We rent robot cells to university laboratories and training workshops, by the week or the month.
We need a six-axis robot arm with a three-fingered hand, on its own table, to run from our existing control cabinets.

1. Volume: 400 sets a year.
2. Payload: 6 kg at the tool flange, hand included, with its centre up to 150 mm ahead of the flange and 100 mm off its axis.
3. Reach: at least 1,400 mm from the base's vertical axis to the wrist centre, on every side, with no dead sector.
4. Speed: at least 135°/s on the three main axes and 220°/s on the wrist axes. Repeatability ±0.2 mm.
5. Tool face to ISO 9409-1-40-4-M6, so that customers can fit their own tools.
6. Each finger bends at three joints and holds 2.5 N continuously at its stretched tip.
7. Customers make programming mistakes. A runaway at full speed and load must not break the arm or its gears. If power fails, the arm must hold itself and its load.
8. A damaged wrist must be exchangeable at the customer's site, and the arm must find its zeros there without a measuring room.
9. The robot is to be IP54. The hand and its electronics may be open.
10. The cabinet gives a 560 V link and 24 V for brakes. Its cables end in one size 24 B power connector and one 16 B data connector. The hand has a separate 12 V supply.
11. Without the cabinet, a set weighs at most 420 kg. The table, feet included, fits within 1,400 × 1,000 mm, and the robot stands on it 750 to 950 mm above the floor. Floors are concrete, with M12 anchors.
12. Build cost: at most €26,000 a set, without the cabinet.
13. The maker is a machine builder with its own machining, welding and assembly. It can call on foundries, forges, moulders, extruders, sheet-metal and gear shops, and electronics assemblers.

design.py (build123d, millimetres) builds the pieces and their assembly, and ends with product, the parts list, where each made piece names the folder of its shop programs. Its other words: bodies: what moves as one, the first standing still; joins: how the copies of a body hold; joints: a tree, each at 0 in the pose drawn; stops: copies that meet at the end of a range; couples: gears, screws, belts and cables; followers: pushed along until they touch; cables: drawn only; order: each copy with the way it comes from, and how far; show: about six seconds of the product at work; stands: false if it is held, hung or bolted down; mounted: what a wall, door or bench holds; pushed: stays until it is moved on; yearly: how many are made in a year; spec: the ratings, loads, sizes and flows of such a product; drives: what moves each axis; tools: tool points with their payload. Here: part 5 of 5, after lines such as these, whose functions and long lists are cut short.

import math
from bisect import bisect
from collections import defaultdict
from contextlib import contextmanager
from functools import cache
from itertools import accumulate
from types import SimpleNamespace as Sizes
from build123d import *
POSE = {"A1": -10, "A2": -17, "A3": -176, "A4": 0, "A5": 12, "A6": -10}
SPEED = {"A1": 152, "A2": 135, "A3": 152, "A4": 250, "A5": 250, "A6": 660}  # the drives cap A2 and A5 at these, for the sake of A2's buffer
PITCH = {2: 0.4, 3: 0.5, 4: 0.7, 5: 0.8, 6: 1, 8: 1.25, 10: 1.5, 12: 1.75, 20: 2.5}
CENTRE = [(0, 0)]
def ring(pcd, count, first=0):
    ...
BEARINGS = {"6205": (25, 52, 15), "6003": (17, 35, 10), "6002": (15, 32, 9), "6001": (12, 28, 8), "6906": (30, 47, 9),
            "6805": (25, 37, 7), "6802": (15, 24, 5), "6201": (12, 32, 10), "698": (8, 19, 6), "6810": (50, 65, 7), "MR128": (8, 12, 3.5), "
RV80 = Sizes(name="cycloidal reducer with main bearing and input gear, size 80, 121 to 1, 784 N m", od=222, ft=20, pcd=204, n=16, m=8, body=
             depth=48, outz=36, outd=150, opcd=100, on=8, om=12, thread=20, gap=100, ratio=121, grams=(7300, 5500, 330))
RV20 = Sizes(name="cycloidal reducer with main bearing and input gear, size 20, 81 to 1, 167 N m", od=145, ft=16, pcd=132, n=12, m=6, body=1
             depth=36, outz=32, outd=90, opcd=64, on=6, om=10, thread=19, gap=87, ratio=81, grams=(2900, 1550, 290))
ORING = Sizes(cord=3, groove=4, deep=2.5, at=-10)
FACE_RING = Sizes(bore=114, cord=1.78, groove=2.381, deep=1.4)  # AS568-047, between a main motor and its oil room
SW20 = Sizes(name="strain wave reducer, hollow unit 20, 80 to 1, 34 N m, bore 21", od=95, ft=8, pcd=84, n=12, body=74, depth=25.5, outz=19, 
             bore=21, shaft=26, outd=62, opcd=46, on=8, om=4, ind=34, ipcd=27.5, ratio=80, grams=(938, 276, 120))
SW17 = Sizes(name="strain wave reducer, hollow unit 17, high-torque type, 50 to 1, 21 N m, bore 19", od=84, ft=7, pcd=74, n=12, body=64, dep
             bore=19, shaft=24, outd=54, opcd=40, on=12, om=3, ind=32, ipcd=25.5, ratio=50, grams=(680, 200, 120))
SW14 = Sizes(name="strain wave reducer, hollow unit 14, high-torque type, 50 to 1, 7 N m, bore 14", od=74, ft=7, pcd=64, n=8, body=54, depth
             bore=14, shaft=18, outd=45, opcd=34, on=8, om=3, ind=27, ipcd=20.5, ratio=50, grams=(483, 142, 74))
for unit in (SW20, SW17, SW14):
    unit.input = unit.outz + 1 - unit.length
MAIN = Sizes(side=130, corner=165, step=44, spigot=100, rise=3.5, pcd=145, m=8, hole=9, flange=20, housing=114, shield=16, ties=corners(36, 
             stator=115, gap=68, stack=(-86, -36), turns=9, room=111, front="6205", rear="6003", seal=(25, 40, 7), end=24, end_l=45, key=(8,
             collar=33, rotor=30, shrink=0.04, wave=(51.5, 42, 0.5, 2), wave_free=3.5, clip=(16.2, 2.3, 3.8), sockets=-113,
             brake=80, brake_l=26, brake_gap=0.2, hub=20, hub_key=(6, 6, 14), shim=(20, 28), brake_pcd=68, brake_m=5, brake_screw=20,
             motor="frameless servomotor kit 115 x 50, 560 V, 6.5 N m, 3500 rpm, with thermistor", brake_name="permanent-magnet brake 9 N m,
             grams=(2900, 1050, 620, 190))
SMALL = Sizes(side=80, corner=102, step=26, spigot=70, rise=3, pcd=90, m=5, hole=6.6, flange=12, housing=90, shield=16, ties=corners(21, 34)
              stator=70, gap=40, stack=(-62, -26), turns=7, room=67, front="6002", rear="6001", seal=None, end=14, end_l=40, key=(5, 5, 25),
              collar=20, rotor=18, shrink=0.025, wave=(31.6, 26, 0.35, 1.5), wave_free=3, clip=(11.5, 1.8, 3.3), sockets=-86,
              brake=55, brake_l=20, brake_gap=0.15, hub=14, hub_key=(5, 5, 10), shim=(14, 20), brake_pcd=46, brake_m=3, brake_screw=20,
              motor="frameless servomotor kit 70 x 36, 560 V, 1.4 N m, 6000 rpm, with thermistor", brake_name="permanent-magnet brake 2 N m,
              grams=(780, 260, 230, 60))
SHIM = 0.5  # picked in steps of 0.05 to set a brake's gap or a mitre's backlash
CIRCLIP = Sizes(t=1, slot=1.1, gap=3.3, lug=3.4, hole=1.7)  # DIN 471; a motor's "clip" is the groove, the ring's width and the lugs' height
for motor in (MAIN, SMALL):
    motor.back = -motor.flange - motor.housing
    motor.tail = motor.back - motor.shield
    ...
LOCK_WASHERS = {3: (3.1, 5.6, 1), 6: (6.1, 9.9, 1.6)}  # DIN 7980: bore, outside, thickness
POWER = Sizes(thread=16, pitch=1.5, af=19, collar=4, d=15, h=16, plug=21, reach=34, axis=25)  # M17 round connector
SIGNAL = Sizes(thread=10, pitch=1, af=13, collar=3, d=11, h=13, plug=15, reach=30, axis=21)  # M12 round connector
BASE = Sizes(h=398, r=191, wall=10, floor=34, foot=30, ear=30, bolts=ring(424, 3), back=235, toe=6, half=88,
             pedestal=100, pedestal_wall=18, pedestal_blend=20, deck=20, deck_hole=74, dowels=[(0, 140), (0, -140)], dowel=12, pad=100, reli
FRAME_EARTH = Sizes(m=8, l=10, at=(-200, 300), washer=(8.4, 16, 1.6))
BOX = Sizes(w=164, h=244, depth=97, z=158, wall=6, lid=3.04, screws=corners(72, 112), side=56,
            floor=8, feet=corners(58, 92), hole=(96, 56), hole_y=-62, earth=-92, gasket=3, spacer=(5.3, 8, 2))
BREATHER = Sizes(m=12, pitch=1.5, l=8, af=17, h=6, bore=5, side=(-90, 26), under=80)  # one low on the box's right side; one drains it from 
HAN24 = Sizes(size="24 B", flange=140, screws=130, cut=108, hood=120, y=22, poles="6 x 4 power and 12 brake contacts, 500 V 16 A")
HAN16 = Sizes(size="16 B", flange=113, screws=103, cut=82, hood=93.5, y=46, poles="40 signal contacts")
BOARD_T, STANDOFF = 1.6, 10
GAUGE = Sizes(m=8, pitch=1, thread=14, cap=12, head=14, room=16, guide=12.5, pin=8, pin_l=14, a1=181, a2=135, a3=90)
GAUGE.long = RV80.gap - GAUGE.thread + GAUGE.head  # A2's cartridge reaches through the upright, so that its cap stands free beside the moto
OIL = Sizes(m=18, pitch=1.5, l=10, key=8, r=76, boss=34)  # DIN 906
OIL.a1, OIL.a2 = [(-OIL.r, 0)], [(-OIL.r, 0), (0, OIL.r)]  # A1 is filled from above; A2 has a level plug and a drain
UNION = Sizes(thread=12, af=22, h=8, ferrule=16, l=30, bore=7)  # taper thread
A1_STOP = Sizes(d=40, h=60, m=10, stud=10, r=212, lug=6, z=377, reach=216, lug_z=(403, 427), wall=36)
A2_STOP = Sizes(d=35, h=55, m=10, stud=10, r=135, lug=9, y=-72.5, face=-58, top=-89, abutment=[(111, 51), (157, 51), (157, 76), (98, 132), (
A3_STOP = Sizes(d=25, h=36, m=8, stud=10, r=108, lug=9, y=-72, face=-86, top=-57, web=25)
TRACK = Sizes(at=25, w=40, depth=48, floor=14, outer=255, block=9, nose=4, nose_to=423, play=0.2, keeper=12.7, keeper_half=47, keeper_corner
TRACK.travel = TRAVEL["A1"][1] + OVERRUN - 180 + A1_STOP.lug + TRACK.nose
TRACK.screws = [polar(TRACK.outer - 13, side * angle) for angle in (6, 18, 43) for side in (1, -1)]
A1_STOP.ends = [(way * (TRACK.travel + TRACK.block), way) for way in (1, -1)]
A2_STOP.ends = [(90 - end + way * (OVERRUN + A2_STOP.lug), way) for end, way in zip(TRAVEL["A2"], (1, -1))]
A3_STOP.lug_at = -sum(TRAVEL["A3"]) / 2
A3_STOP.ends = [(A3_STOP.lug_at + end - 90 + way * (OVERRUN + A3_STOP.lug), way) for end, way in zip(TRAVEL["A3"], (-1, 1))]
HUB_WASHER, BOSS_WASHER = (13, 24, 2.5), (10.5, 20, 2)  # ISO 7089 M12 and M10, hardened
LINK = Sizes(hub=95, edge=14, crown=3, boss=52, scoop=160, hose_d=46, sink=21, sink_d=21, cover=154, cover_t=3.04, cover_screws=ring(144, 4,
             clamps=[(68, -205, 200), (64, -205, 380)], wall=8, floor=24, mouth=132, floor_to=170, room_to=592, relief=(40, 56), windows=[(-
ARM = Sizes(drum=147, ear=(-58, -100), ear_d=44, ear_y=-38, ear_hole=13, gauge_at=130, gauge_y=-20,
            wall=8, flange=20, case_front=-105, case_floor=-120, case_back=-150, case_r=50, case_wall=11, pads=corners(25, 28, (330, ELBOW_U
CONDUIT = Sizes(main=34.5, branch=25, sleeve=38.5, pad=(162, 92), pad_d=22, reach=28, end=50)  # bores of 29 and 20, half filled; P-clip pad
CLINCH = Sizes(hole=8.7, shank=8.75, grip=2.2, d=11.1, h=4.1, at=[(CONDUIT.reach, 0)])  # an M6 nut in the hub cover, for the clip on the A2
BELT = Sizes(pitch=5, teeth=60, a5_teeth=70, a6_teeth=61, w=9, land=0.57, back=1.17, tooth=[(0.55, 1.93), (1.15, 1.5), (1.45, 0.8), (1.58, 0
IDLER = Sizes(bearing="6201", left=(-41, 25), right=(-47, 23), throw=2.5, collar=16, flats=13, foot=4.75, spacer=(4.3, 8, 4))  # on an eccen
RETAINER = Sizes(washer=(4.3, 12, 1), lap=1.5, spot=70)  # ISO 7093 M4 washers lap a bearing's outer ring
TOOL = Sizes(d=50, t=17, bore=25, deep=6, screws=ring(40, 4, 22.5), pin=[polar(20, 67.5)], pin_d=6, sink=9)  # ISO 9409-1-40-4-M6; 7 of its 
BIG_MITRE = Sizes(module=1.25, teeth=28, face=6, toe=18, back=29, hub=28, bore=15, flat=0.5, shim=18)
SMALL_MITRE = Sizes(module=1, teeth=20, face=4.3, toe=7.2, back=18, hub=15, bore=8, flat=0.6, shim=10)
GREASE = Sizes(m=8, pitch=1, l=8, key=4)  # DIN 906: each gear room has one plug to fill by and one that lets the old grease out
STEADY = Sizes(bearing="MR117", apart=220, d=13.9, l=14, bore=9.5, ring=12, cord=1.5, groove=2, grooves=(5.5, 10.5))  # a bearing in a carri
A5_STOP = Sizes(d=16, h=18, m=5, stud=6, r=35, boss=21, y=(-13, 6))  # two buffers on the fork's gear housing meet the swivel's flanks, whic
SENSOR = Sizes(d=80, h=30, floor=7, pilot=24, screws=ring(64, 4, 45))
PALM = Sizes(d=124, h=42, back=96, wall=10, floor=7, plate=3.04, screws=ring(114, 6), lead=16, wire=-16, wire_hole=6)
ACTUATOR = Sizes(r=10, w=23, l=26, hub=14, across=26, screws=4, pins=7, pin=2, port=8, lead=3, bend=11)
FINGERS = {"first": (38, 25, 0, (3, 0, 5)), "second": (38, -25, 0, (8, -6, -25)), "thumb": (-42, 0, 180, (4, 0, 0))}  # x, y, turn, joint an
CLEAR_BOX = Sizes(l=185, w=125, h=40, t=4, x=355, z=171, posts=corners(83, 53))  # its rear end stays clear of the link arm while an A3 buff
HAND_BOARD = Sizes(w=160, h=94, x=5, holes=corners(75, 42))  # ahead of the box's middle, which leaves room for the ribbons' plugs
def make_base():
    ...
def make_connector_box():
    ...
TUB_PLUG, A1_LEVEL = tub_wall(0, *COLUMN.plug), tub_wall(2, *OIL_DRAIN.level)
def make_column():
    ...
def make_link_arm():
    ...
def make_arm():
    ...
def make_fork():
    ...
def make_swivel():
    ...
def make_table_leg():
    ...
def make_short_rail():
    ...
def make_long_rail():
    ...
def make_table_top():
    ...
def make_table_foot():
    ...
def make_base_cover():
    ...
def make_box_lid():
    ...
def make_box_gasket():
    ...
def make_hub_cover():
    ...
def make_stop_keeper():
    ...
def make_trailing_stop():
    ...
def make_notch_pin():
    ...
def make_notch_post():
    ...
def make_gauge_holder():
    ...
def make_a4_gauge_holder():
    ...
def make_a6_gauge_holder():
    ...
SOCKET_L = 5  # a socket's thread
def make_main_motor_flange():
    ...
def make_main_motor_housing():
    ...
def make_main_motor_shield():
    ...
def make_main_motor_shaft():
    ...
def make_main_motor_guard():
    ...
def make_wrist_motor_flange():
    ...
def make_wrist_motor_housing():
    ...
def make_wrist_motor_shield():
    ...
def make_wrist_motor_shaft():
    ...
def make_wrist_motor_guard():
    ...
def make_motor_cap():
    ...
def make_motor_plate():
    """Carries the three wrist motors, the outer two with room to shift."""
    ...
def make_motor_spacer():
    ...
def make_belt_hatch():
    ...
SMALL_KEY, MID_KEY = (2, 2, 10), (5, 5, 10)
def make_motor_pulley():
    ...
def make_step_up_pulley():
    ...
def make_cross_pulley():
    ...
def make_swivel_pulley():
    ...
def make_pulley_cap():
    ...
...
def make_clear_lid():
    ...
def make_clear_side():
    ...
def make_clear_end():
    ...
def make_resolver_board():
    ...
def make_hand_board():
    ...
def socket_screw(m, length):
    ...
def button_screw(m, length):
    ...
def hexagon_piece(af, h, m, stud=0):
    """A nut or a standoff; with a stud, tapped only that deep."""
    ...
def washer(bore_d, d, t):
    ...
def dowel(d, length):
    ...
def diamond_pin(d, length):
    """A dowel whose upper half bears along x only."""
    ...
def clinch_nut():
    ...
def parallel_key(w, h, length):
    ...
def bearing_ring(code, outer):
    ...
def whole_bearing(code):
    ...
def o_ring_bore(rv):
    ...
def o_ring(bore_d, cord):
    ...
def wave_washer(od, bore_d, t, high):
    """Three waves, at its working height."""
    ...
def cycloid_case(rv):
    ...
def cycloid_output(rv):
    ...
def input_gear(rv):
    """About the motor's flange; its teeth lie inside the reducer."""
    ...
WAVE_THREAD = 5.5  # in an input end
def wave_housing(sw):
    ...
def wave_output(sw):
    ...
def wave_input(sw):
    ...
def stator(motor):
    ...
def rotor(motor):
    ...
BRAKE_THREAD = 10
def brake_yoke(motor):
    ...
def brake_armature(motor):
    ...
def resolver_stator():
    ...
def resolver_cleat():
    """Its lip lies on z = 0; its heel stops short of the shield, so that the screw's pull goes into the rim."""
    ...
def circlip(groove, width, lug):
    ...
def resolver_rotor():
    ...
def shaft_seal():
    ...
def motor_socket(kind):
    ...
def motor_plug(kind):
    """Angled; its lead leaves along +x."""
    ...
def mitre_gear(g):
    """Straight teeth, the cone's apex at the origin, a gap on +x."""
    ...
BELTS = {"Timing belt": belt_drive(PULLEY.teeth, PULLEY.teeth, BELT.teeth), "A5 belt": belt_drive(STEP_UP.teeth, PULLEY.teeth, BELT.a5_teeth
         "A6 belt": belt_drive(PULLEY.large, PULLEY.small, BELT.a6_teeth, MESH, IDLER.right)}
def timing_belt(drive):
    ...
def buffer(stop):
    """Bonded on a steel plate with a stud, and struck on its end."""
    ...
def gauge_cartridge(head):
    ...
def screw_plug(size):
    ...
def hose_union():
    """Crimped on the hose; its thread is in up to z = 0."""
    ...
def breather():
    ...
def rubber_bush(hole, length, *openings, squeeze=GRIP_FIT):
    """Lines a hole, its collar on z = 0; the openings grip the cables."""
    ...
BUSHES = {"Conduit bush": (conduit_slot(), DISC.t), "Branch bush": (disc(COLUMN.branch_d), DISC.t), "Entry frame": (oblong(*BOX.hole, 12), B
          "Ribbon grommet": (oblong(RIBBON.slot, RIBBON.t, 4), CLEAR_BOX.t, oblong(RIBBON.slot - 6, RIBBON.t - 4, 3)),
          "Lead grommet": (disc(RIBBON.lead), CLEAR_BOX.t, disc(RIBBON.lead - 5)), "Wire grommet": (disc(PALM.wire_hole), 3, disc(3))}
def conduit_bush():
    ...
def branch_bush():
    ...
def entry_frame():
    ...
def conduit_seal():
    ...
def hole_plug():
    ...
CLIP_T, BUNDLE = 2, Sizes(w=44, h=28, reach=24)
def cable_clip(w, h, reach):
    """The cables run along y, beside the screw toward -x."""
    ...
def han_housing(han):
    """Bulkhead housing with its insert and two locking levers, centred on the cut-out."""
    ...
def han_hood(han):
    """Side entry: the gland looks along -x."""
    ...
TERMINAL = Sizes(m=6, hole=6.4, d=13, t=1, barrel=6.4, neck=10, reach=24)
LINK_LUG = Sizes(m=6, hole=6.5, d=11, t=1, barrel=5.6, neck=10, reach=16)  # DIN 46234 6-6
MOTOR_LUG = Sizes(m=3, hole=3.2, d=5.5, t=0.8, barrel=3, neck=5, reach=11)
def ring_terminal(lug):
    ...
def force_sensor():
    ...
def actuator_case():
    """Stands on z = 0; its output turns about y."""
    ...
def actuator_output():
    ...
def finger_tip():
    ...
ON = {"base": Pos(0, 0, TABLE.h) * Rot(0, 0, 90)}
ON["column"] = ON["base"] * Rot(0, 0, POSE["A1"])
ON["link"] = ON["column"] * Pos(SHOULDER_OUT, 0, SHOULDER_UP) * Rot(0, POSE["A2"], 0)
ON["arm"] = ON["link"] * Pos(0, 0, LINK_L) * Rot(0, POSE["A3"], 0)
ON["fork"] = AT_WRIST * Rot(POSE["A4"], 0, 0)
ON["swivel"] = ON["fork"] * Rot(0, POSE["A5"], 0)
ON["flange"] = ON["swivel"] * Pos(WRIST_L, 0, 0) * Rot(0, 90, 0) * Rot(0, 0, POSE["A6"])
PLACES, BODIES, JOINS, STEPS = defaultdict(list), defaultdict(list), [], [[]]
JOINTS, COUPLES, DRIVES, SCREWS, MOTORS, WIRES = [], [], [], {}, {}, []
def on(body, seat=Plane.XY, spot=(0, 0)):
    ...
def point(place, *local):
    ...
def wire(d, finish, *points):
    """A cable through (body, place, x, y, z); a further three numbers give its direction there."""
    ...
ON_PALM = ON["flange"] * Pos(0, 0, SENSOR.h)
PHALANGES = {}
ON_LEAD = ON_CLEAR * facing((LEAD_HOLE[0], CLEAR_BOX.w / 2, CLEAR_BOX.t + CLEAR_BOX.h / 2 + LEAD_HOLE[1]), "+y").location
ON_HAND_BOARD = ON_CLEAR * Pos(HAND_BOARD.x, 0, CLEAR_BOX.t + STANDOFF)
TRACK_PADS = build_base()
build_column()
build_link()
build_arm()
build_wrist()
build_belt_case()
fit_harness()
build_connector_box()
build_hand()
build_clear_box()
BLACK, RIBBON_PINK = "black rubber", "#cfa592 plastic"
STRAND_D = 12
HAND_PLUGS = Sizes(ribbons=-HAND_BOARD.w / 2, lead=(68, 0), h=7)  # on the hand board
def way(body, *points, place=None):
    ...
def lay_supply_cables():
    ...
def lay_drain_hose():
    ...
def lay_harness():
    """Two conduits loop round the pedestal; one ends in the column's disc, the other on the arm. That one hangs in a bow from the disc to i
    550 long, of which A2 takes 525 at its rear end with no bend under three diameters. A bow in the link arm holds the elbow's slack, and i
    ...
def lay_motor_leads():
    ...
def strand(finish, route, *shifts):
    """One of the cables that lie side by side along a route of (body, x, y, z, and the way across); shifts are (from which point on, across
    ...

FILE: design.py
def lay_hand_cables():
    rising = [("base", -200, 470, -840, -1, 0, 0), ("base", -215, 455, -400, -1, 0, 0), ("base", -230, 445, -60, -1, 0, 0), ("base", -230, 398, 32, -1, 0, 0), ("base", -232, 322, 66, -1, 0.3, 0.3),
              ("base", -230, 249, 148, -1, 1, 1), ("base", -230, 189, 258, -0.3, 1, 1), ("base", -230, 134, 357, 0, 1, 1), ("base", -228, 78, 436, 0, 1, 1),
              ("column", -192, -5, 492, 0, 0, 1), ("column", -168, -100, 513, 0, 0, 1), ("column", -95, -175, 508, 0, 0, 1), ("column", 15, -215, 512, 0, 0, 1),
              ("column", 125, -248, 565, -1, 0, 1), ("column", 231, -258, 630, -1, 0, 1), ("link", 66, -250, 40, -1, -0.6, 0)]
    for x, y, z in LINK.clamps:
        rising += [("link", x + CLIP_T + BUNDLE.h / 2 + STRAND_D / 2, y + BUNDLE.reach + (BUNDLE.w - BUNDLE.h) / 2, z + dz, 0, -1, 0) for dz in (-55, -12, 12)]
    mouth, board = CLEAR_BOX.x - CLEAR_BOX.l / 2, CLEAR_BOX.x + HAND_BOARD.x + HAND_PLUGS.ribbons
    slot_y, board_y = ARM.pad_y - CLEAR_BOX.t - CLEAR_BOX.h / 2 - RIBBON.up, ARM.pad_y - CLEAR_BOX.t - STANDOFF - BOARD_T - HAND_PLUGS.h
    into_box = lambda z: [("arm", mouth - 18, slot_y, z, 0, 0, -1), ("arm", mouth - 4, slot_y, z, 0, 0, -1), ("arm", mouth + 4, slot_y, z, 0, 0, -1), ("arm", board, board_y, z, 0, 0, -1)]
    over = [("link", 84, -197, 440, -0.3, -1, 0), ("link", 58, -242, 493, -1, -0.3, 0), ("link", -33, -271, 546, -1, 0, 0.5), ("link", -143, -272, 576, 0, 0, 1), ("link", -215, -225, 576, 0, 0, 1),
            ("arm", 180, -135, 116, 0, 0, -1), *into_box(CLEAR_BOX.z - STRAND_D / 2)]
    under = [*over[:4], ("link", -165, -200, 568, 0, 0, 1), ("link", -100, -100, 530, 0, 0, 1), ("link", -20, -72, 470, 1, 0, 1), ("link", -15, -72, 405, 1, 0, -0.5), ("link", -80, -78, 375, 0, 0, -1),
             ("arm", 135, -96, 258, -1, 0, -1), ("arm", 172, -96, 208, -1, 0, -1), *into_box(CLEAR_BOX.z + 2 * STRAND_D)]
    for across in (-1, 0, 1):
        strand(RIBBON_PINK, rising + over, (0, across, 0))
    for across in (-1, 0):
        strand(RIBBON_PINK, rising + under, (0, across, -1), (len(rising) + 5, across + 0.5, 0))
    strand(BLACK, rising + over, (0, 1, -1), (5, 3, 0), (8, 1, -1), (len(rising) + 2, 2, 0))
    wire(3, BLACK, *way("column", (0, 0, 8), (10, 6, 40), (32, 9, 52), (54, 10, 38), (36, 6, 21), (6, 0, 8), place=on("column", TUB_PLUG)))  # a tie holds them to the plug in the tub
    wire(RIBBON.lead - 5, BLACK, ("arm", ON_HAND_BOARD, *HAND_PLUGS.lead, BOARD_T + HAND_PLUGS.h, 0, 1, 0), ("arm", ON_LEAD, 0, 0, -5, 0, 0, 1), ("arm", ON_LEAD, 0, 0, 2, 0, 0, 1),
         *way("arm", (465, -100, 270), (550, -100, 250), (615, -100, 262), (650, -100, 295)), *way("fork", (85, -100, 120), (55, -104, 55), (100, -105, 0)),
         ("flange", ON_PALM, 0, -PALM.d / 2 - 6, 30, 0, 1, 0), ("flange", ON_PALM, 0, -PALM.d / 2 + 25, 30, 0, 1, 0))
    inside = ("flange", ON_PALM, 0, -PALM.d / 2 + 25, 30, 0, 1, 0)
    wire(3, BLACK, inside, ("flange", ON_PALM, 0, 0, 3, 0, 0, -1))
    for links in PHALANGES.values():
        first, r = links[0][1], ACTUATOR.r
        wire(3, BLACK, inside, ("flange", first, PALM.wire, 0, -10, 0, 0, 1), ("flange", first, PALM.wire, 0, 3, 0, 0, 1), ("flange", first, -r, 0, 14, 1, 0, 0.5))
        # An actuator has a port in each side. The jumpers cross the knuckles there, on their axes: they are longest when the finger is straight, and only slacken as it bends
        port, out = ACTUATOR.w / 2, ACTUATOR.w / 2 + ACTUATOR.bend
        for side, (body, seat), (next_body, next_seat) in zip((1, -1), links[:2], links[1:3]):
            wire(ACTUATOR.lead, BLACK, *way(body, (0, side * port, ACTUATOR.port, 0, side, 0), (0, side * out, ACTUATOR.port + ACTUATOR.bend, 0, 0, 1), place=seat),
                 *way(next_body, (0, side * out, ACTUATOR.port - ACTUATOR.bend, 0, 0, 1), (0, side * port, ACTUATOR.port, 0, -side, 0), place=next_seat))


lay_supply_cables()
lay_drain_hose()
lay_harness()
lay_motor_leads()
lay_hand_cables()


# ======================================================================== the robot
def placed(name, piece):
    return [place * piece for place in PLACES[name]]


if __name__ == "__main__":
    assembly = Compound(children=[
        *placed("Table top", make_table_top()),  # Table top
        *placed("Table leg", make_table_leg()),  # Table leg
        *placed("Long rail", make_long_rail()),  # Long rail
        *placed("Short rail", make_short_rail()),  # Short rail
        *placed("Table foot", make_table_foot()),  # Table foot
        *placed("Column", make_column()),  # Column
        *placed("Base", make_base()),  # Base
        *placed("Notch pin", make_notch_pin()),  # Notch pin
        *placed("Notch post", make_notch_post()),  # Notch post
        *placed("Trailing stop", make_trailing_stop()),  # Trailing stop
        *placed("Stop keeper", make_stop_keeper()),  # Stop keeper
        *placed("Main motor flange", make_main_motor_flange()),  # Main motor flange
        *placed("Main motor housing", make_main_motor_housing()),  # Main motor housing
        *placed("Main motor shaft", make_main_motor_shaft()),  # Main motor shaft
        *placed("Main motor shield", make_main_motor_shield()),  # Main motor shield
        *placed("Main motor guard", make_main_motor_guard()),  # Main motor guard
        *placed("Motor cap", make_motor_cap()),  # Motor cap
        *placed("Link arm", make_link_arm()),  # Link arm
        *placed("Hub cover", make_hub_cover()),  # Hub cover
        *placed("Arm", make_arm()),  # Arm
        *placed("Gauge holder", make_gauge_holder()),  # Gauge holder
        *placed("A4 gauge holder", make_a4_gauge_holder()),  # A4 gauge holder
        *placed("A6 gauge holder", make_a6_gauge_holder()),  # A6 gauge holder
        *placed("A4 pulley", make_a4_pulley()),  # A4 pulley
        *placed("Motor plate", make_motor_plate()),  # Motor plate
        *placed("A5 pulley", make_a5_pulley()),  # A5 pulley
        *placed("Wrist motor flange", make_wrist_motor_flange()),  # Wrist motor flange
        *placed("Wrist motor housing", make_wrist_motor_housing()),  # Wrist motor housing
        *placed("Wrist motor shaft", make_wrist_motor_shaft()),  # Wrist motor shaft
        *placed("Wrist motor shield", make_wrist_motor_shield()),  # Wrist motor shield
        *placed("Wrist motor guard", make_wrist_motor_guard()),  # Wrist motor guard
        *placed("Motor pulley", make_motor_pulley()),  # Motor pulley
        *placed("Motor spacer", make_motor_spacer()),  # Motor spacer
        *placed("Belt hatch", make_belt_hatch()),  # Belt hatch
        *placed("A6 coupling", make_a6_coupling()),  # A6 coupling
        *placed("Wrist root", make_wrist_root()),  # Wrist root
        *placed("A4 shaft", make_a4_shaft()),  # A4 shaft
        *placed("A4 flange", make_a4_flange()),  # A4 flange
        *placed("A4 spline", make_a4_spline()),  # A4 spline
        *placed("Wrist neck", make_wrist_neck()),  # Wrist neck
        *placed("A5 shaft", make_a5_shaft()),  # A5 shaft
        *placed("A5 shaft end", make_a5_shaft_end()),  # A5 shaft end
        *placed("A5 spline", make_a5_spline()),  # A5 spline
        *placed("A6 shaft", make_a6_shaft()),  # A6 shaft
        *placed("A6 spline", make_a6_spline()),  # A6 spline
        *placed("A6 shaft end", make_a6_shaft_end()),  # A6 shaft end
        *placed("Steady carrier", make_steady_carrier()),  # Steady carrier
        *placed("Fork", make_fork()),  # Fork
        *placed("A5 cartridge", make_a5_cartridge()),  # A5 cartridge
        *placed("A5 cross shaft", make_a5_cross_shaft()),  # A5 cross shaft
        *placed("A6 cartridge", make_a6_cartridge()),  # A6 cartridge
        *placed("A6 cross shaft", make_a6_cross_shaft()),  # A6 cross shaft
        *placed("Swivel", make_swivel()),  # Swivel
        *placed("A6 pinion shaft", make_a6_pinion_shaft()),  # A6 pinion shaft
        *placed("Tool flange", make_tool_flange()),  # Tool flange
        *placed("Input pulley", make_input_pulley()),  # Input pulley
        *placed("Step up pulley", make_step_up_pulley()),  # Step up pulley
        *placed("Cross pulley", make_cross_pulley()),  # Cross pulley
        *placed("Pulley cap", make_pulley_cap()),  # Pulley cap
        *placed("Swivel pulley", make_swivel_pulley()),  # Swivel pulley
        *placed("Swivel pulley cap", make_swivel_pulley_cap()),  # Swivel pulley cap
        *placed("Idler eccentric", make_idler_eccentric()),  # Idler eccentric
        *placed("Belt cover", make_belt_cover()),  # Belt cover
        *placed("Connector box", make_connector_box()),  # Connector box
        *placed("Resolver board", make_resolver_board()),  # Resolver board
        *placed("Box gasket", make_box_gasket()),  # Box gasket
        *placed("Box lid", make_box_lid()),  # Box lid
        *placed("Base cover", make_base_cover()),  # Base cover
        *placed("Palm", make_palm()),  # Palm
        *placed("Palm plate", make_palm_plate()),  # Palm plate
        *placed("Finger bracket", make_finger_bracket()),  # Finger bracket
        *placed("Clear back", make_clear_back()),  # Clear back
        *placed("Clear side", make_clear_side()),  # Clear side
        *placed("Clear end", make_clear_end()),  # Clear end
        *placed("Hand board", make_hand_board()),  # Hand board
        *placed("Clear lid", make_clear_lid()),  # Clear lid
        *placed("Base dowel", dowel(BASE.dowel, 24)),  # Base dowel
        *placed("Large reducer case", cycloid_case(RV80)),  # Large reducer case
        *placed("Large reducer output", cycloid_output(RV80)),  # Large reducer output
        *placed("O-ring 181", o_ring(o_ring_bore(RV80), ORING.cord)),  # O-ring 181
        *placed("Diamond pin", diamond_pin(BASE.dowel, 24)),  # Diamond pin
        *placed("Track pad", buffer(A1_STOP)),  # Track pad
        *placed("Washer M20", washer(21, 37, 3)),  # Washer M20
        *placed("Nut M20", hexagon_piece(30, 18, 20)),  # Nut M20
        *placed("Oil plug", screw_plug(OIL)),  # Oil plug
        *placed("Grease plug", screw_plug(GREASE)),  # Grease plug
        *placed("Hose union", hose_union()),  # Hose union
        *placed("Washer M8", washer(*FRAME_EARTH.washer)),  # Washer M8
        *placed("Bearing 6205 inner", bearing_ring("6205", outer=False)),  # Bearing 6205 inner
        *placed("Bearing 6205 outer", bearing_ring("6205", outer=True)),  # Bearing 6205 outer
        *placed("Main motor stator", stator(MAIN)),  # Main motor stator
        *placed("Motor socket", motor_socket(POWER)),  # Motor socket
        *placed("Resolver socket", motor_socket(SIGNAL)),  # Resolver socket
        *placed("Main motor rotor", rotor(MAIN)),  # Main motor rotor
        *placed("Key 6x6x14", parallel_key(*MAIN.hub_key)),  # Key 6x6x14
        *placed("Main motor brake armature", brake_armature(MAIN)),  # Main motor brake armature
        *placed("Main motor wave washer", wave_washer(*MAIN.wave)),  # Main motor wave washer
        *placed("Bearing 6003 inner", bearing_ring("6003", outer=False)),  # Bearing 6003 inner
        *placed("Bearing 6003 outer", bearing_ring("6003", outer=True)),  # Bearing 6003 outer
        *placed("Motor earth lug", ring_terminal(MOTOR_LUG)),  # Motor earth lug
        *placed("Lock washer M3", washer(*LOCK_WASHERS[3])),  # Lock washer M3
        *placed("Main motor brake", brake_yoke(MAIN)),  # Main motor brake
        *placed("Main motor brake shim", washer(*MAIN.shim, SHIM)),  # Main motor brake shim
        *placed("Main motor circlip", circlip(*MAIN.clip)),  # Main motor circlip
        *placed("Main motor tie screw", socket_screw(MAIN.tie, MAIN.tie_l)),  # Main motor tie screw
        *placed("Resolver stator", resolver_stator()),  # Resolver stator
        *placed("Resolver rotor", resolver_rotor()),  # Resolver rotor
        *placed("Resolver cleat", resolver_cleat()),  # Resolver cleat
        *placed("Shaft seal", shaft_seal()),  # Shaft seal
        *placed("Motor O-ring", o_ring(FACE_RING.bore, FACE_RING.cord)),  # Motor O-ring
        *placed("Key 8x7x32", parallel_key(*MAIN.key)),  # Key 8x7x32
        *placed("Large reducer input gear", input_gear(RV80)),  # Large reducer input gear
        *placed("Motor plug", motor_plug(POWER)),  # Motor plug
        *placed("Resolver plug", motor_plug(SIGNAL)),  # Resolver plug
        *placed("Gauge cartridge", gauge_cartridge(GAUGE.head)),  # Gauge cartridge
        *placed("Long gauge cartridge", gauge_cartridge(GAUGE.long)),  # Long gauge cartridge
        *placed("Tub plug", hole_plug()),  # Tub plug
        *placed("Conduit bush", conduit_bush()),  # Conduit bush
        *placed("Branch bush", branch_bush()),  # Branch bush
        *placed("Stop buffer", buffer(A2_STOP)),  # Stop buffer
        *placed("A3 buffer", buffer(A3_STOP)),  # A3 buffer
        *placed("Clinch nut", clinch_nut()),  # Clinch nut
        *placed("Ribbon clip", cable_clip(BUNDLE.w, BUNDLE.h, BUNDLE.reach)),  # Ribbon clip
        *placed("Washer M12", washer(*HUB_WASHER)),  # Washer M12
        *placed("Washer M10", washer(*BOSS_WASHER)),  # Washer M10
        *placed("Link earth lug", ring_terminal(LINK_LUG)),  # Link earth lug
        *placed("Earth terminal", ring_terminal(TERMINAL)),  # Earth terminal
        *placed("Lock washer M6", washer(*LOCK_WASHERS[6])),  # Lock washer M6
        *placed("Small reducer case", cycloid_case(RV20)),  # Small reducer case
        *placed("Small reducer output", cycloid_output(RV20)),  # Small reducer output
        *placed("O-ring 113", o_ring(o_ring_bore(RV20), ORING.cord)),  # O-ring 113
        *placed("Small reducer input gear", input_gear(RV20)),  # Small reducer input gear
        *placed("Conduit clip", cable_clip(CONDUIT.main, CONDUIT.main, CONDUIT.reach)),  # Conduit clip
        *placed("Conduit seal", conduit_seal()),  # Conduit seal
        *placed("Bearing 6906 inner", bearing_ring("6906", outer=False)),  # Bearing 6906 inner
        *placed("Bearing 6906 outer", bearing_ring("6906", outer=True)),  # Bearing 6906 outer
        *placed("Large washer M4", washer(*RETAINER.washer)),  # Large washer M4
        *placed("Timing belt", timing_belt(BELTS["Timing belt"])),  # Timing belt
        *placed("A5 belt", timing_belt(BELTS["A5 belt"])),  # A5 belt
        *placed("A6 belt", timing_belt(BELTS["A6 belt"])),  # A6 belt
        *placed("Bearing 6805 inner", bearing_ring("6805", outer=False)),  # Bearing 6805 inner
        *placed("Bearing 6805 outer", bearing_ring("6805", outer=True)),  # Bearing 6805 outer
        *placed("Bearing 6002 inner", bearing_ring("6002", outer=False)),  # Bearing 6002 inner
        *placed("Bearing 6002 outer", bearing_ring("6002", outer=True)),  # Bearing 6002 outer
        *placed("Wrist motor stator", stator(SMALL)),  # Wrist motor stator
        *placed("Wrist motor rotor", rotor(SMALL)),  # Wrist motor rotor
        *placed("Key 5x5x10", parallel_key(*MID_KEY)),  # Key 5x5x10
        *placed("Wrist motor brake armature", brake_armature(SMALL)),  # Wrist motor brake armature
        *placed("Wrist motor wave washer", wave_washer(*SMALL.wave)),  # Wrist motor wave washer
        *placed("Bearing 6001 inner", bearing_ring("6001", outer=False)),  # Bearing 6001 inner
        *placed("Bearing 6001 outer", bearing_ring("6001", outer=True)),  # Bearing 6001 outer
        *placed("Wrist motor brake", brake_yoke(SMALL)),  # Wrist motor brake
        *placed("Wrist motor brake shim", washer(*SMALL.shim, SHIM)),  # Wrist motor brake shim
        *placed("Wrist motor circlip", circlip(*SMALL.clip)),  # Wrist motor circlip
        *placed("Wrist motor tie screw", socket_screw(SMALL.tie, SMALL.tie_l)),  # Wrist motor tie screw
        *placed("Key 5x5x25", parallel_key(*SMALL.key)),  # Key 5x5x25
        *placed("Washer M5", washer(5.3, 10, 1)),  # Washer M5

        *placed("A4 reducer housing", wave_housing(SW20)),  # A4 reducer housing
        *placed("A4 reducer output", wave_output(SW20)),  # A4 reducer output
        *placed("A4 reducer input", wave_input(SW20)),  # A4 reducer input
        *placed("Bearing 6802 inner", bearing_ring("6802", outer=False)),  # Bearing 6802 inner
        *placed("Bearing 6802 outer", bearing_ring("6802", outer=True)),  # Bearing 6802 outer
        *placed("Large mitre gear", mitre_gear(BIG_MITRE)),  # Large mitre gear
        *placed("Large mitre shim", washer(BIG_MITRE.bore, BIG_MITRE.shim, SHIM)),  # Large mitre shim
        *placed("Small mitre shim", washer(SMALL_MITRE.bore, SMALL_MITRE.shim, SHIM)),  # Small mitre shim
        *placed("A5 buffer", buffer(A5_STOP)),  # A5 buffer
        *placed("Bearing MR128 inner", bearing_ring("MR128", outer=False)),  # Bearing MR128 inner
        *placed("Bearing MR128 outer", bearing_ring("MR128", outer=True)),  # Bearing MR128 outer
        *placed("Bearing MR117 inner", bearing_ring("MR117", outer=False)),  # Bearing MR117 inner
        *placed("Bearing MR117 outer", bearing_ring("MR117", outer=True)),  # Bearing MR117 outer
        *placed("Steady O-ring", o_ring(STEADY.ring, STEADY.cord)),  # Steady O-ring
        *placed("Small mitre gear", mitre_gear(SMALL_MITRE)),  # Small mitre gear
        *placed("Bearing 698 inner", bearing_ring("698", outer=False)),  # Bearing 698 inner
        *placed("Bearing 698 outer", bearing_ring("698", outer=True)),  # Bearing 698 outer
        *placed("Key 2x2x10", parallel_key(*SMALL_KEY)),  # Key 2x2x10
        *placed("A5 reducer housing", wave_housing(SW17)),  # A5 reducer housing
        *placed("A5 reducer output", wave_output(SW17)),  # A5 reducer output
        *placed("A5 reducer input", wave_input(SW17)),  # A5 reducer input
        *placed("A6 reducer housing", wave_housing(SW14)),  # A6 reducer housing
        *placed("A6 reducer output", wave_output(SW14)),  # A6 reducer output
        *placed("A6 reducer input", wave_input(SW14)),  # A6 reducer input
        *placed("Bearing 6810 inner", bearing_ring("6810", outer=False)),  # Bearing 6810 inner
        *placed("Bearing 6810 outer", bearing_ring("6810", outer=True)),  # Bearing 6810 outer
        *placed("Idler spacer", washer(*IDLER.spacer)),  # Idler spacer
        *placed("Bearing 6201", whole_bearing(IDLER.bearing)),  # Bearing 6201
        *placed("Entry frame", entry_frame()),  # Entry frame
        *placed("Breather", breather()),  # Breather
        *placed("Stud standoff", hexagon_piece(5.5, STANDOFF, 3, stud=6)),  # Stud standoff
        *placed("Motor connector housing", han_housing(HAN24)),  # Motor connector housing
        *placed("Motor connector hood", han_hood(HAN24)),  # Motor connector hood
        *placed("Data connector housing", han_housing(HAN16)),  # Data connector housing
        *placed("Data connector hood", han_hood(HAN16)),  # Data connector hood
        *placed("Lid spacer", washer(*BOX.spacer)),  # Lid spacer
        *placed("Flange dowel", dowel(TOOL.pin_d, 12)),  # Flange dowel
        *placed("Force sensor", force_sensor()),  # Force sensor
        *placed("Lead grommet", rubber_bush(*BUSHES["Lead grommet"])),  # Lead grommet
        *placed("Wire grommet", rubber_bush(*BUSHES["Wire grommet"])),  # Wire grommet
        *placed("Finger actuator", actuator_case()),  # Finger actuator
        *placed("Finger actuator output", actuator_output()),  # Finger actuator output
        *placed("Finger tip", finger_tip()),  # Finger tip
        *placed("Ribbon grommet", rubber_bush(*BUSHES["Ribbon grommet"])),  # Ribbon grommet
        *placed("Post", hexagon_piece(7, CLEAR_BOX.h, 4)),  # Post
        *placed("Standoff", hexagon_piece(5.5, STANDOFF, 3)),  # Standoff
        *placed("Washer M6", washer(6.4, 12, 1.6)),  # Washer M6
        *placed("Screw M2x5", socket_screw(2, 5)),  # Screw M2x5
        *placed("Button screw M3x6", button_screw(3, 6)),  # Button screw M3x6
        *placed("Screw M3x6", socket_screw(3, 6)),  # Screw M3x6
        *placed("Button screw M3x8", button_screw(3, 8)),  # Button screw M3x8
        *placed("Screw M3x8", socket_screw(3, 8)),  # Screw M3x8
        *placed("Screw M3x10", socket_screw(3, 10)),  # Screw M3x10
        *placed("Screw M3x12", socket_screw(3, 12)),  # Screw M3x12
        *placed("Button screw M3x16", button_screw(3, 16)),  # Button screw M3x16
        *placed("Screw M3x16", socket_screw(3, 16)),  # Screw M3x16
        *placed("Screw M3x20", socket_screw(3, 20)),  # Screw M3x20
        *placed("Screw M3x30", socket_screw(3, 30)),  # Screw M3x30
        *placed("Screw M3x60", socket_screw(3, 60)),  # Screw M3x60
        *placed("Button screw M4x8", button_screw(4, 8)),  # Button screw M4x8
        *placed("Button screw M4x10", button_screw(4, 10)),  # Button screw M4x10
        *placed("Screw M4x10", socket_screw(4, 10)),  # Screw M4x10
        *placed("Button screw M4x12", button_screw(4, 12)),  # Button screw M4x12
        *placed("Screw M4x20", socket_screw(4, 20)),  # Screw M4x20
        *placed("Button screw M4x25", button_screw(4, 25)),  # Button screw M4x25
        *placed("Button screw M5x12", button_screw(5, 12)),  # Button screw M5x12
        *placed("Button screw M5x16", button_screw(5, 16)),  # Button screw M5x16
        *placed("Screw M5x16", socket_screw(5, 16)),  # Screw M5x16
        *placed("Screw M5x20", socket_screw(5, 20)),  # Screw M5x20
        *placed("Screw M5x25", socket_screw(5, 25)),  # Screw M5x25
        *placed("Screw M5x35", socket_screw(5, 35)),  # Screw M5x35
        *placed("Screw M5x80", socket_screw(5, 80)),  # Screw M5x80
        *placed("Button screw M6x10", button_screw(6, 10)),  # Button screw M6x10
        *placed("Screw M6x10", socket_screw(6, 10)),  # Screw M6x10
        *placed("Screw M6x12", socket_screw(6, 12)),  # Screw M6x12
        *placed("Button screw M6x16", button_screw(6, 16)),  # Button screw M6x16
        *placed("Screw M6x20", socket_screw(6, 20)),  # Screw M6x20
        *placed("Screw M6x25", socket_screw(6, 25)),  # Screw M6x25
        *placed("Screw M6x30", socket_screw(6, 30)),  # Screw M6x30
        *placed("Screw M6x40", socket_screw(6, 40)),  # Screw M6x40
        *placed("Screw M8x10", socket_screw(8, 10)),  # Screw M8x10
        *placed("Screw M8x35", socket_screw(8, 35)),  # Screw M8x35
        *placed("Screw M10x30", socket_screw(10, 30)),  # Screw M10x30
        *placed("Screw M10x70", socket_screw(10, 70)),  # Screw M10x70
        *placed("Screw M12x35", socket_screw(12, 35)),  # Screw M12x35
        *placed("Screw M12x40", socket_screw(12, 40)),  # Screw M12x40
        *placed("Screw M20x70", socket_screw(20, 70)),  # Screw M20x70
    ])

ORANGE, DARK, BRIGHT = "#e8720c paint", "#1b1d1f paint", "aluminium"
# The foundry solution-treats and ages the A356 castings to T6 before they are machined; that is no step here
# The mill breaks the outlines of the large castings' seats; their cast edges and the mouths of holes in cast faces are fettled by hand before painting, which is no step here
CAST, BAR, SHEET, ALLOY, STEEL = "aluminium A356", "aluminium 6061-T6", "aluminium 5052-H32", "alloy steel 42CrMo4", "mild steel S235"
MADE = [(STEEL, "#8fa3a8 paint", "Table leg", "Long rail", "Short rail", "Table foot"), (STEEL, "#7d8a8e paint", "Table top"),
        ("cast iron", DARK, "Base"), (CAST, DARK, "Connector box"), (CAST, ORANGE, "Column", "Link arm", "Arm", "Fork", "Swivel"),
        ("steel DC01", DARK, "Base cover", "Box lid"), ("structural steel S355", DARK, "Stop keeper"), (SHEET, DARK, "Hub cover"), ("foam", "black foam", "Box gasket"),
        (ALLOY, "blackened steel", "Trailing stop", "Notch pin", "Notch post", "Tool flange"), (BAR, BRIGHT, "Gauge holder", "A4 gauge holder", "A6 gauge holder"),
        (BAR, DARK, "Main motor flange", "Main motor shield", "Wrist motor flange", "Wrist motor shield", "Motor spacer"),
        ("aluminium 6063-T6", DARK, "Main motor housing", "Wrist motor housing"), ("PA6-GF30", "black plastic", "Motor cap"),
        ("phenolic laminate", "brown plastic", "Main motor guard", "Wrist motor guard"), (SHEET, ORANGE, "Belt hatch"),
        (ALLOY, "bright steel", "Main motor shaft", "Wrist motor shaft", "A4 shaft", "A5 shaft", "A6 shaft", "A4 spline", "A5 spline", "A6 spline", "A5 shaft end", "A6 shaft end",
         "A4 flange", "A6 coupling", "A5 cross shaft", "A6 cross shaft", "A6 pinion shaft", "Idler eccentric"),
        ("aluminium 7075-T6", BRIGHT, "A4 pulley", "A5 pulley", "Motor pulley", "Cross pulley", "Swivel pulley", "Input pulley", "Step up pulley", "A5 cartridge", "A6 cartridge", "Steady carrier"),
        (BAR, ORANGE, "Motor plate", "Wrist root", "Wrist neck"), ("ABS", "#e8720c plastic", "Belt cover"), (BAR, BRIGHT, "Palm"), (SHEET, BRIGHT, "Palm plate", "Finger bracket", "Pulley cap", "Swivel pulley cap"),
        ("acrylic", "clear", "Clear back", "Clear side", "Clear end", "Clear lid"), ("FR4", "green plastic", "Resolver board"), ("FR4", "#b5482a plastic", "Hand board")]
PIECES = {name: {"folder": name.lower().replace(" ", "_"), "material": material, "finish": finish} for material, finish, *names in MADE for name in names}


def threads(m, spots, z0, z1, male=False, pitch=None):
    return [{"male": male, "d": m, "pitch": pitch or PITCH[m], "from": [*spot, z0], "to": [*spot, z1]} for spot in spots]


def buy(piece, name, material, finish, grams=None, **more):
    PIECES[piece] = {"bought": name, "material": material, "finish": finish, **({"grams": grams} if grams else {}), **more}


def buy_all():
    PIECES.update({piece: {"bought": name, "finish": "blackened steel"} for piece, name in SCREWS.items()})
    PIECES.update({f"Washer M{m}": {"bought": f"ISO7089 M{m}"} for m in (5, 6, 8, 10, 12, 20)})
    PIECES[f"Screw M{FRAME_EARTH.m}x{FRAME_EARTH.l}"]["finish"] = "zinc steel"
    PIECES.update({"Nut M20": {"bought": "ISO4032 M20"}, "Base dowel": {"bought": "ISO2338 12x24"}, "Flange dowel": {"bought": "ISO2338 6x12"}})
    for code, (d, od, w) in BEARINGS.items():
        name = f"sealed ball bearing {code}, {d} x {od} x {w}" if code in ("6906", "6810", "MR128", "MR117") else f"BEARING {code}"
        if code in (MAIN.front, SMALL.front):
            name = f"sealed ball bearing {code}, {d} x {od} x {w}, creep-free type for light-alloy housings"
        for part in ("",) if code == IDLER.bearing else (" inner", " outer"):
            buy(f"Bearing {code}{part}", name, "bearing steel 100Cr6", "bright steel")
    for size in (MAIN.key, MAIN.hub_key, SMALL.key, MID_KEY, SMALL_KEY):
        buy("Key {}x{}x{}".format(*size), "parallel key DIN6885 A {} x {} x {}, steel C45".format(*size), "steel C45", "bright steel")
    for size, rv, finish in (("Large", RV80, DARK), ("Small", RV20, ORANGE)):
        buy(f"{size} reducer case", rv.name, "alloy steel", finish, rv.grams[0])
        port = threads(OIL.m, CENTRE, rv.outz, rv.outz - rv.thread, pitch=OIL.pitch) if rv is RV80 else []
        buy(f"{size} reducer output", rv.name, "alloy steel", "grey steel", rv.grams[1], threads=threads(rv.om, ring(rv.opcd, rv.on), rv.outz, rv.outz - rv.thread) + port)
        buy(f"{size} reducer input gear", rv.name, "alloy steel", "bright steel", rv.grams[2])
        PIECES[f"O-ring {o_ring_bore(rv)}"] = {"bought": f"ORING {o_ring_bore(rv)}x{ORING.cord}", "material": "rubber NBR"}
    for name, sw in (("A4", SW20), ("A5", SW17), ("A6", SW14)):
        buy(f"{name} reducer housing", sw.name, "alloy steel", "grey steel" if sw is SW17 else ORANGE, sw.grams[0])
        buy(f"{name} reducer output", sw.name, "bearing steel", "bright steel", sw.grams[1], threads=threads(sw.om, ring(sw.opcd, sw.on), sw.outz, sw.outz - 1.5 * sw.om - 1))
        buy(f"{name} reducer input", sw.name, "alloy steel", "bright steel", sw.grams[2], threads=threads(3, ring(sw.ipcd, 6), sw.input, sw.input + WAVE_THREAD))
    for kind, motor in (("Main motor", MAIN), ("Wrist motor", SMALL)):
        buy(f"{kind} stator", motor.motor, "electrical steel", "copper", motor.grams[0])
        buy(f"{kind} rotor", motor.motor, "steel", "grey steel", motor.grams[1])
        buy(f"{kind} brake", motor.brake_name, "steel", "zinc steel", motor.grams[2], threads=threads(motor.brake_m, motor.brake_spots, 0, BRAKE_THREAD))
        buy(f"{kind} tie screw", f"motor tie screw M{motor.tie} x {motor.tie_l}, hexagon socket, 8.8", "steel", "blackened steel", threads=threads(motor.tie, CENTRE, 25 - motor.tie_l, -motor.tie_l, True))
        buy(f"{kind} wave washer", "wave spring washer for bearing {}, {:g} x {:g} x {:g}, {:g} high when free, {} N".format(motor.front, *motor.wave[:3], motor.wave_free, 90 if motor is MAIN else 50),
            "spring steel", "bright steel", flexible=True)
        buy(f"{kind} circlip", f"shaft circlip DIN 471 {BEARINGS[motor.rear][0]} x {CIRCLIP.t}, groove {motor.clip[0]} x {CIRCLIP.slot}", "spring steel", "blackened steel")
        buy(f"{kind} brake shim", "shim ring {} x {} x {}, steel, DIN 988".format(*motor.shim, SHIM), "steel", "bright steel")
        buy(f"{kind} brake armature", motor.brake_name, "steel", "bright steel", motor.grams[3])
    for part, grams in (("stator", 60), ("rotor", 30)):
        buy(f"Resolver {part}", "frameless resolver, size 15, 7 V 8 kHz", "steel", "grey steel", grams)
    buy("Resolver cleat", "synchro clamp for M3, outside 8, stainless", "stainless steel 303", "bright steel")
    for piece, kind, name, grams in (("Motor", POWER, "M17 round power connector, 5 poles and earth, 630 V 14 A", (22, 35)), ("Resolver", SIGNAL, "M12 round signal connector, A-coded, 8 poles, 30 V 2 A", (10, 18))):
        buy(f"{piece} socket", f"{name}: panel socket and angled plug, keyed", "brass", "nickel", grams[0], threads=threads(kind.thread, CENTRE, 0, -SOCKET_L, True, kind.pitch))
        buy(f"{piece} plug", PIECES[f"{piece} socket"]["bought"], "zinc", "black plastic", grams[1])
    PIECES["Motor O-ring"] = {"bought": f"ORING {FACE_RING.bore}x{FACE_RING.cord}", "material": "rubber NBR"}
    PIECES["Steady O-ring"] = {"bought": f"ORING {STEADY.ring}x{STEADY.cord}", "material": "rubber NBR"}
    buy("Large washer M4", "large washer ISO7093 M4, 12 x 1, zinc steel", "steel", "zinc steel")
    buy("Idler spacer", "aluminium round spacer M4 x 4, plain, outside 8", "aluminium", BRIGHT)
    buy("Lid spacer", "steel round spacer M5 x 2, plain, outside 8", "steel", "zinc steel")
    buy("Shaft seal", "rotary shaft seal 25 x 40 x 7, type A, nbr", "rubber", BLACK, 12)
    for size, g in (("Large", BIG_MITRE), ("Small", SMALL_MITRE)):
        buy(f"{size} mitre gear", f"mitre gear, module {g.module:g}, {g.teeth} teeth, D-bore {g.bore}, case-hardened and lapped", "case-hardening steel 16MnCr5", "blackened steel")
        buy(f"{size} mitre shim", f"shim ring {g.bore} x {g.shim} x {SHIM}, steel", "steel", "bright steel")
    for piece, drive in BELTS.items():
        buy(piece, f"timing belt round-tooth 5 mm, {BELT.w} wide, endless, {drive.teeth * BELT.pitch} long, {drive.teeth} teeth", "rubber", BLACK, 9, flexible=True)
    for piece, stop, grams in (("Track pad", A1_STOP, 120), ("Stop buffer", A2_STOP, 85), ("A3 buffer", A3_STOP, 34), ("A5 buffer", A5_STOP, 8)):
        buy(piece, f"polyurethane stop buffer {stop.d} x {stop.h}, 95 Shore A, on a steel plate with an M{stop.m} stud", "rubber", BLACK, grams, threads=threads(stop.m, CENTRE, 0, -stop.stud, True))
    buy("Diamond pin", "relieved (diamond) locating pin 12 x 24, hardened and ground", "steel", "bright steel")
    buy("Clinch nut", "self-clinching nut M6, for sheet from 2.3", "steel", "zinc steel", threads=threads(6, CENTRE, CLINCH.grip, -CLINCH.h))
    for piece, head, grams in (("Gauge cartridge", GAUGE.head, 16), ("Long gauge cartridge", GAUGE.long, 85)):
        buy(piece, f"mastering gauge cartridge M8x1 with sprung pin and cap, {head} high", "steel", "blackened steel", grams, threads=threads(GAUGE.m, CENTRE, 0, 1 - GAUGE.thread, True, GAUGE.pitch))
    buy("Hose union", "swivel hose union M18x1.5, taper thread, crimped on NBR oil hose 12 x 7", "steel", "zinc steel", 60, threads=threads(OIL.m, CENTRE, UNION.thread - OIL.l, -OIL.l, True, OIL.pitch))
    buy("Breather", "breather and drain plug M12x1.5 with its seal, IP66", "brass", "nickel", 12, threads=threads(BREATHER.m, CENTRE, 0, -BREATHER.l, True, BREATHER.pitch))
    buy("Oil plug", "screw plug DIN906 M18x1.5, steel, hexagon socket 8, magnetic", STEEL, "blackened steel", 17, threads=threads(OIL.m, CENTRE, 0, -OIL.l, True, OIL.pitch))
    buy("Grease plug", "screw plug DIN906 M8x1, steel, hexagon socket 4", STEEL, "blackened steel", 2.5, threads=threads(GREASE.m, CENTRE, 0, -GREASE.l, True, GREASE.pitch))
    buy("Tub plug", "rubber blanking plug for a 25 mm hole", "rubber", BLACK, 12)
    buy("Conduit clip", "rubber-lined conduit clamp 34, for one M6 screw", "steel", BLACK, 17)
    buy("Ribbon clip", "rubber-lined oval cable clamp 44 x 28, for one M6 screw", "steel", BLACK, 18)
    for piece, (hole, *_) in BUSHES.items():
        size = hole.bounding_box().size
        kind = "split rubber conduit gland with multi-cable seal, IP65," if piece in ("Branch bush", "Entry frame") else "slit rubber cable bush"
        buy(piece, f"{kind} for an opening of {size.X:.0f} x {size.Y:.0f}", "rubber", BLACK)
    buy("Conduit seal", "split rubber end seal with clamp band, IP65, for conduit 34 and eight cables", "rubber", BLACK)
    for kind, han, grams in (("Motor", HAN24, 380), ("Data", HAN16, 300)):
        for part in ("housing", "hood"):
            buy(f"{kind} connector {part}", f"heavy-duty connector {han.size}, bulkhead housing with levers and side-entry hood, {han.poles}", "aluminium", "#9aa5ab paint", grams)
    buy("Earth terminal", "tubular cable lug 16 mm2 for M6", "copper", "tin", 3)
    buy("Link earth lug", "crimp ring terminal 6 mm2 for M6", "copper", "tin", 1.7)
    buy("Motor earth lug", "crimp ring terminal 1.5 mm2 for M3", "copper", "tin", 0.5)
    for m in LOCK_WASHERS:
        buy(f"Lock washer M{m}", f"spring lock washer DIN7980 for M{m}", "spring steel", "zinc steel")
    buy("Stud standoff", "brass board pillar M3 x 10 with a 6 mm stud", "brass", "brass", 2.2, threads=threads(3, CENTRE, 0, -6, True) + threads(3, CENTRE, STANDOFF, STANDOFF - 6))
    buy("Standoff", "brass board pillar M3 x 10, tapped through", "brass", "brass", 1.7, threads=threads(3, CENTRE, 0, STANDOFF))
    buy("Post", "brass pillar M4 x 40, tapped through", "brass", "nickel", 11, threads=threads(4, CENTRE, 0, CLEAR_BOX.h))
    buy("Force sensor", "six-axis force and torque sensor 80 x 30, 660 N, 60 N m, ISO 9409-1-40-4-M6, 5 V", "aluminium", BRIGHT, 380, threads=threads(5, SENSOR.screws, SENSOR.h, SENSOR.h - 11))
    actuator = "servo actuator 20 x 26 x 36 with gearbox, encoder and bus driver, 12 V 0.6 A, 0.5 N m"
    buy("Finger actuator", actuator, "aluminium", "black plastic", 32, threads=threads(3, CENTRE, 0, 6))
    buy("Finger actuator output", actuator, "aluminium", BRIGHT, 4, threads=[{"male": False, "d": 2, "pitch": PITCH[2], "from": [x, side * ACTUATOR.across / 2, ACTUATOR.l],
                                                                                "to": [x, side * (ACTUATOR.across / 2 - 4.5), ACTUATOR.l]} for x, _ in HUB_SCREWS for side in (1, -1)])
    buy("Finger tip", "domed rubber buffer 18 x 18 with an M3 insert", "rubber", BLACK, 6, threads=threads(3, CENTRE, 0, 6))


buy_all()
# Rated and peak: the motor limits A1 and A2, the reducer the others
JOINT_TORQUE = {"A1": (625, 1880), "A2": (625, 1880), "A3": (167, 412), "A4": (34, 74), "A5": (21, 44), "A6": (7, 23)}
DRIVES[:0] = [{"joint": name, "by": MOTORS[name].by, "rated": rated, "peak": peak, "speed": SPEED[name], "brake": True, **({"with": "A4"} if name in ("A5", "A6") else {})}
              for name, (rated, peak) in JOINT_TORQUE.items()]
GRIP = {f"{name} {k}": close for name in FINGERS for k, close in ((1, -8), (2, -14), (3, -20))}

product = {
    "name": "Six-axis industrial robot with a three-fingered hand, on its table",
    "yearly": 400,
    # Screws are class 10.9 on the reducers and the wrist's root and 8.8 elsewhere, set with thread locker; bearings are sealed and greased, and the mitre gears run in grease. None of that is listed
    # Machined joints, motor caps, belt covers and the hub cover are bedded in a film of sealant, which is not drawn
    "pieces": PIECES,
    "bodies": {"base": BODIES["base"], **BODIES},
    # "glue" is retaining compound on round seats, epoxy on stators and brake guards, and solvent cement on the clear box
    "joins": JOINS,
    # The ranges are the robot's own; while the hand's outside lead is on, the controller holds A4 and A6 together to half a turn each way
    "joints": JOINTS,
    # The controller ends every range. The buffers of A1, A2, A3 and A5 stand a degree beyond it and catch a runaway at full speed and load, on which the drive trips; A4 and A6 can turn all round
    "stops": [{"joint": "trailing stop", "at": side * TRACK.travel, "between": ["Trailing stop-1", pad]} for side, pad in zip((1, -1), TRACK_PADS)],
    "followers": [{"joint": "trailing stop", "between": ["Trailing stop-1", "Column-1"], "pushed": True}],
    # The wrist's ratios hold while the axes before stand still: A4 also turns A5 and A6, and A5 turns A6, which the controller makes up for
    "couples": COUPLES,
    # Each of the six axes stands at its zero where the pin of its gauge cartridge drops into a notch; every cartridge's cap is in the open, A5's once the right belt cover is off
    "drives": DRIVES,
    "tools": [{"on": "Tool flange-1", "at": point(ON["flange"], 0, 0, 0), "payload_kg": 6}],
    # The cabinet (three-phase 400 V, six drives, two-channel stop circuit) is left out: its stop button drops the drives' contactor, the brake supply and the hand board's relay.
    # 560 V link: one drive for each motor, 14 A peak on A1 to A3 and 6 A on A4 to A6; motor cable, 24 B connector, conduit, power plug, stator.
    # 24 V, 3.6 A: the cabinet's brake output; same cable and plugs, to three brakes of 18 W and three of 11 W, which close without it.
    # 24 V, 0.3 A: data cable, 16 B connector, resolver board. The board feeds each resolver 7 V at 8 kHz and reads it and the motor's thermistor through the signal plug.
    # Earth: the yellow lead to a screw of its own on the connector box; from the harness a core to a lug on each motor's shield and one in the link arm.
    # Base, column, arm and the box's lid are earthed through screws and machined faces that are masked from paint.
    # 12 V, 20 A: the hand's own supply (5.4 A rated, 13 A in a full grip), by the black lead beside the ribbons to the hand board, its 15 A fuse and its stop relay.
    # That lead also brings the stop circuit's two contacts; the ribbons carry the bus and sensor lines.
    # From that board one lead runs to the palm: 12 V and bus to the nine finger actuators in three chains, each on a 5 A fuse and 0.34 mm2 cores; 5 V and signals to the force sensor.
    # Of the cores inside the conduits only the link arm's earth is drawn
    # One of these is no lead but the A1 reducer's drain hose
    "cables": WIRES,
    "order": STEPS[0],
    "show": [{"move": {"A1": 60, "A2": 25, "A3": 190, "A5": 45}, "seconds": 2},
             {"move": {"A2": 62, "A3": 196, "A4": 30, "A6": 90}, "seconds": 1},
             {"move": GRIP, "seconds": 0.5},
             {"move": {"A1": -130, "A2": 20, "A3": 165, "A4": -60, "A5": -50, "A6": -180}, "seconds": 2},
             {"move": {joint: 0 for joint in GRIP}, "seconds": 0.5},
             {"move": {name: 0 for name in POSE}, "seconds": 2}],
    "stands": False,
    # Two M12 floor anchors in each foot belong to the building
    "mounted": [f"Table foot-{k}" for k in range(1, 5)],
    # The connector box, the conduits and the motors are sealed; the trough, the tub and the link arm only guide them, and are drained.
    "spec": {"grams": 365000, "volts": 560, "ip": 54, "mates": [["Tool flange-1", "PCD 40"]]},
}
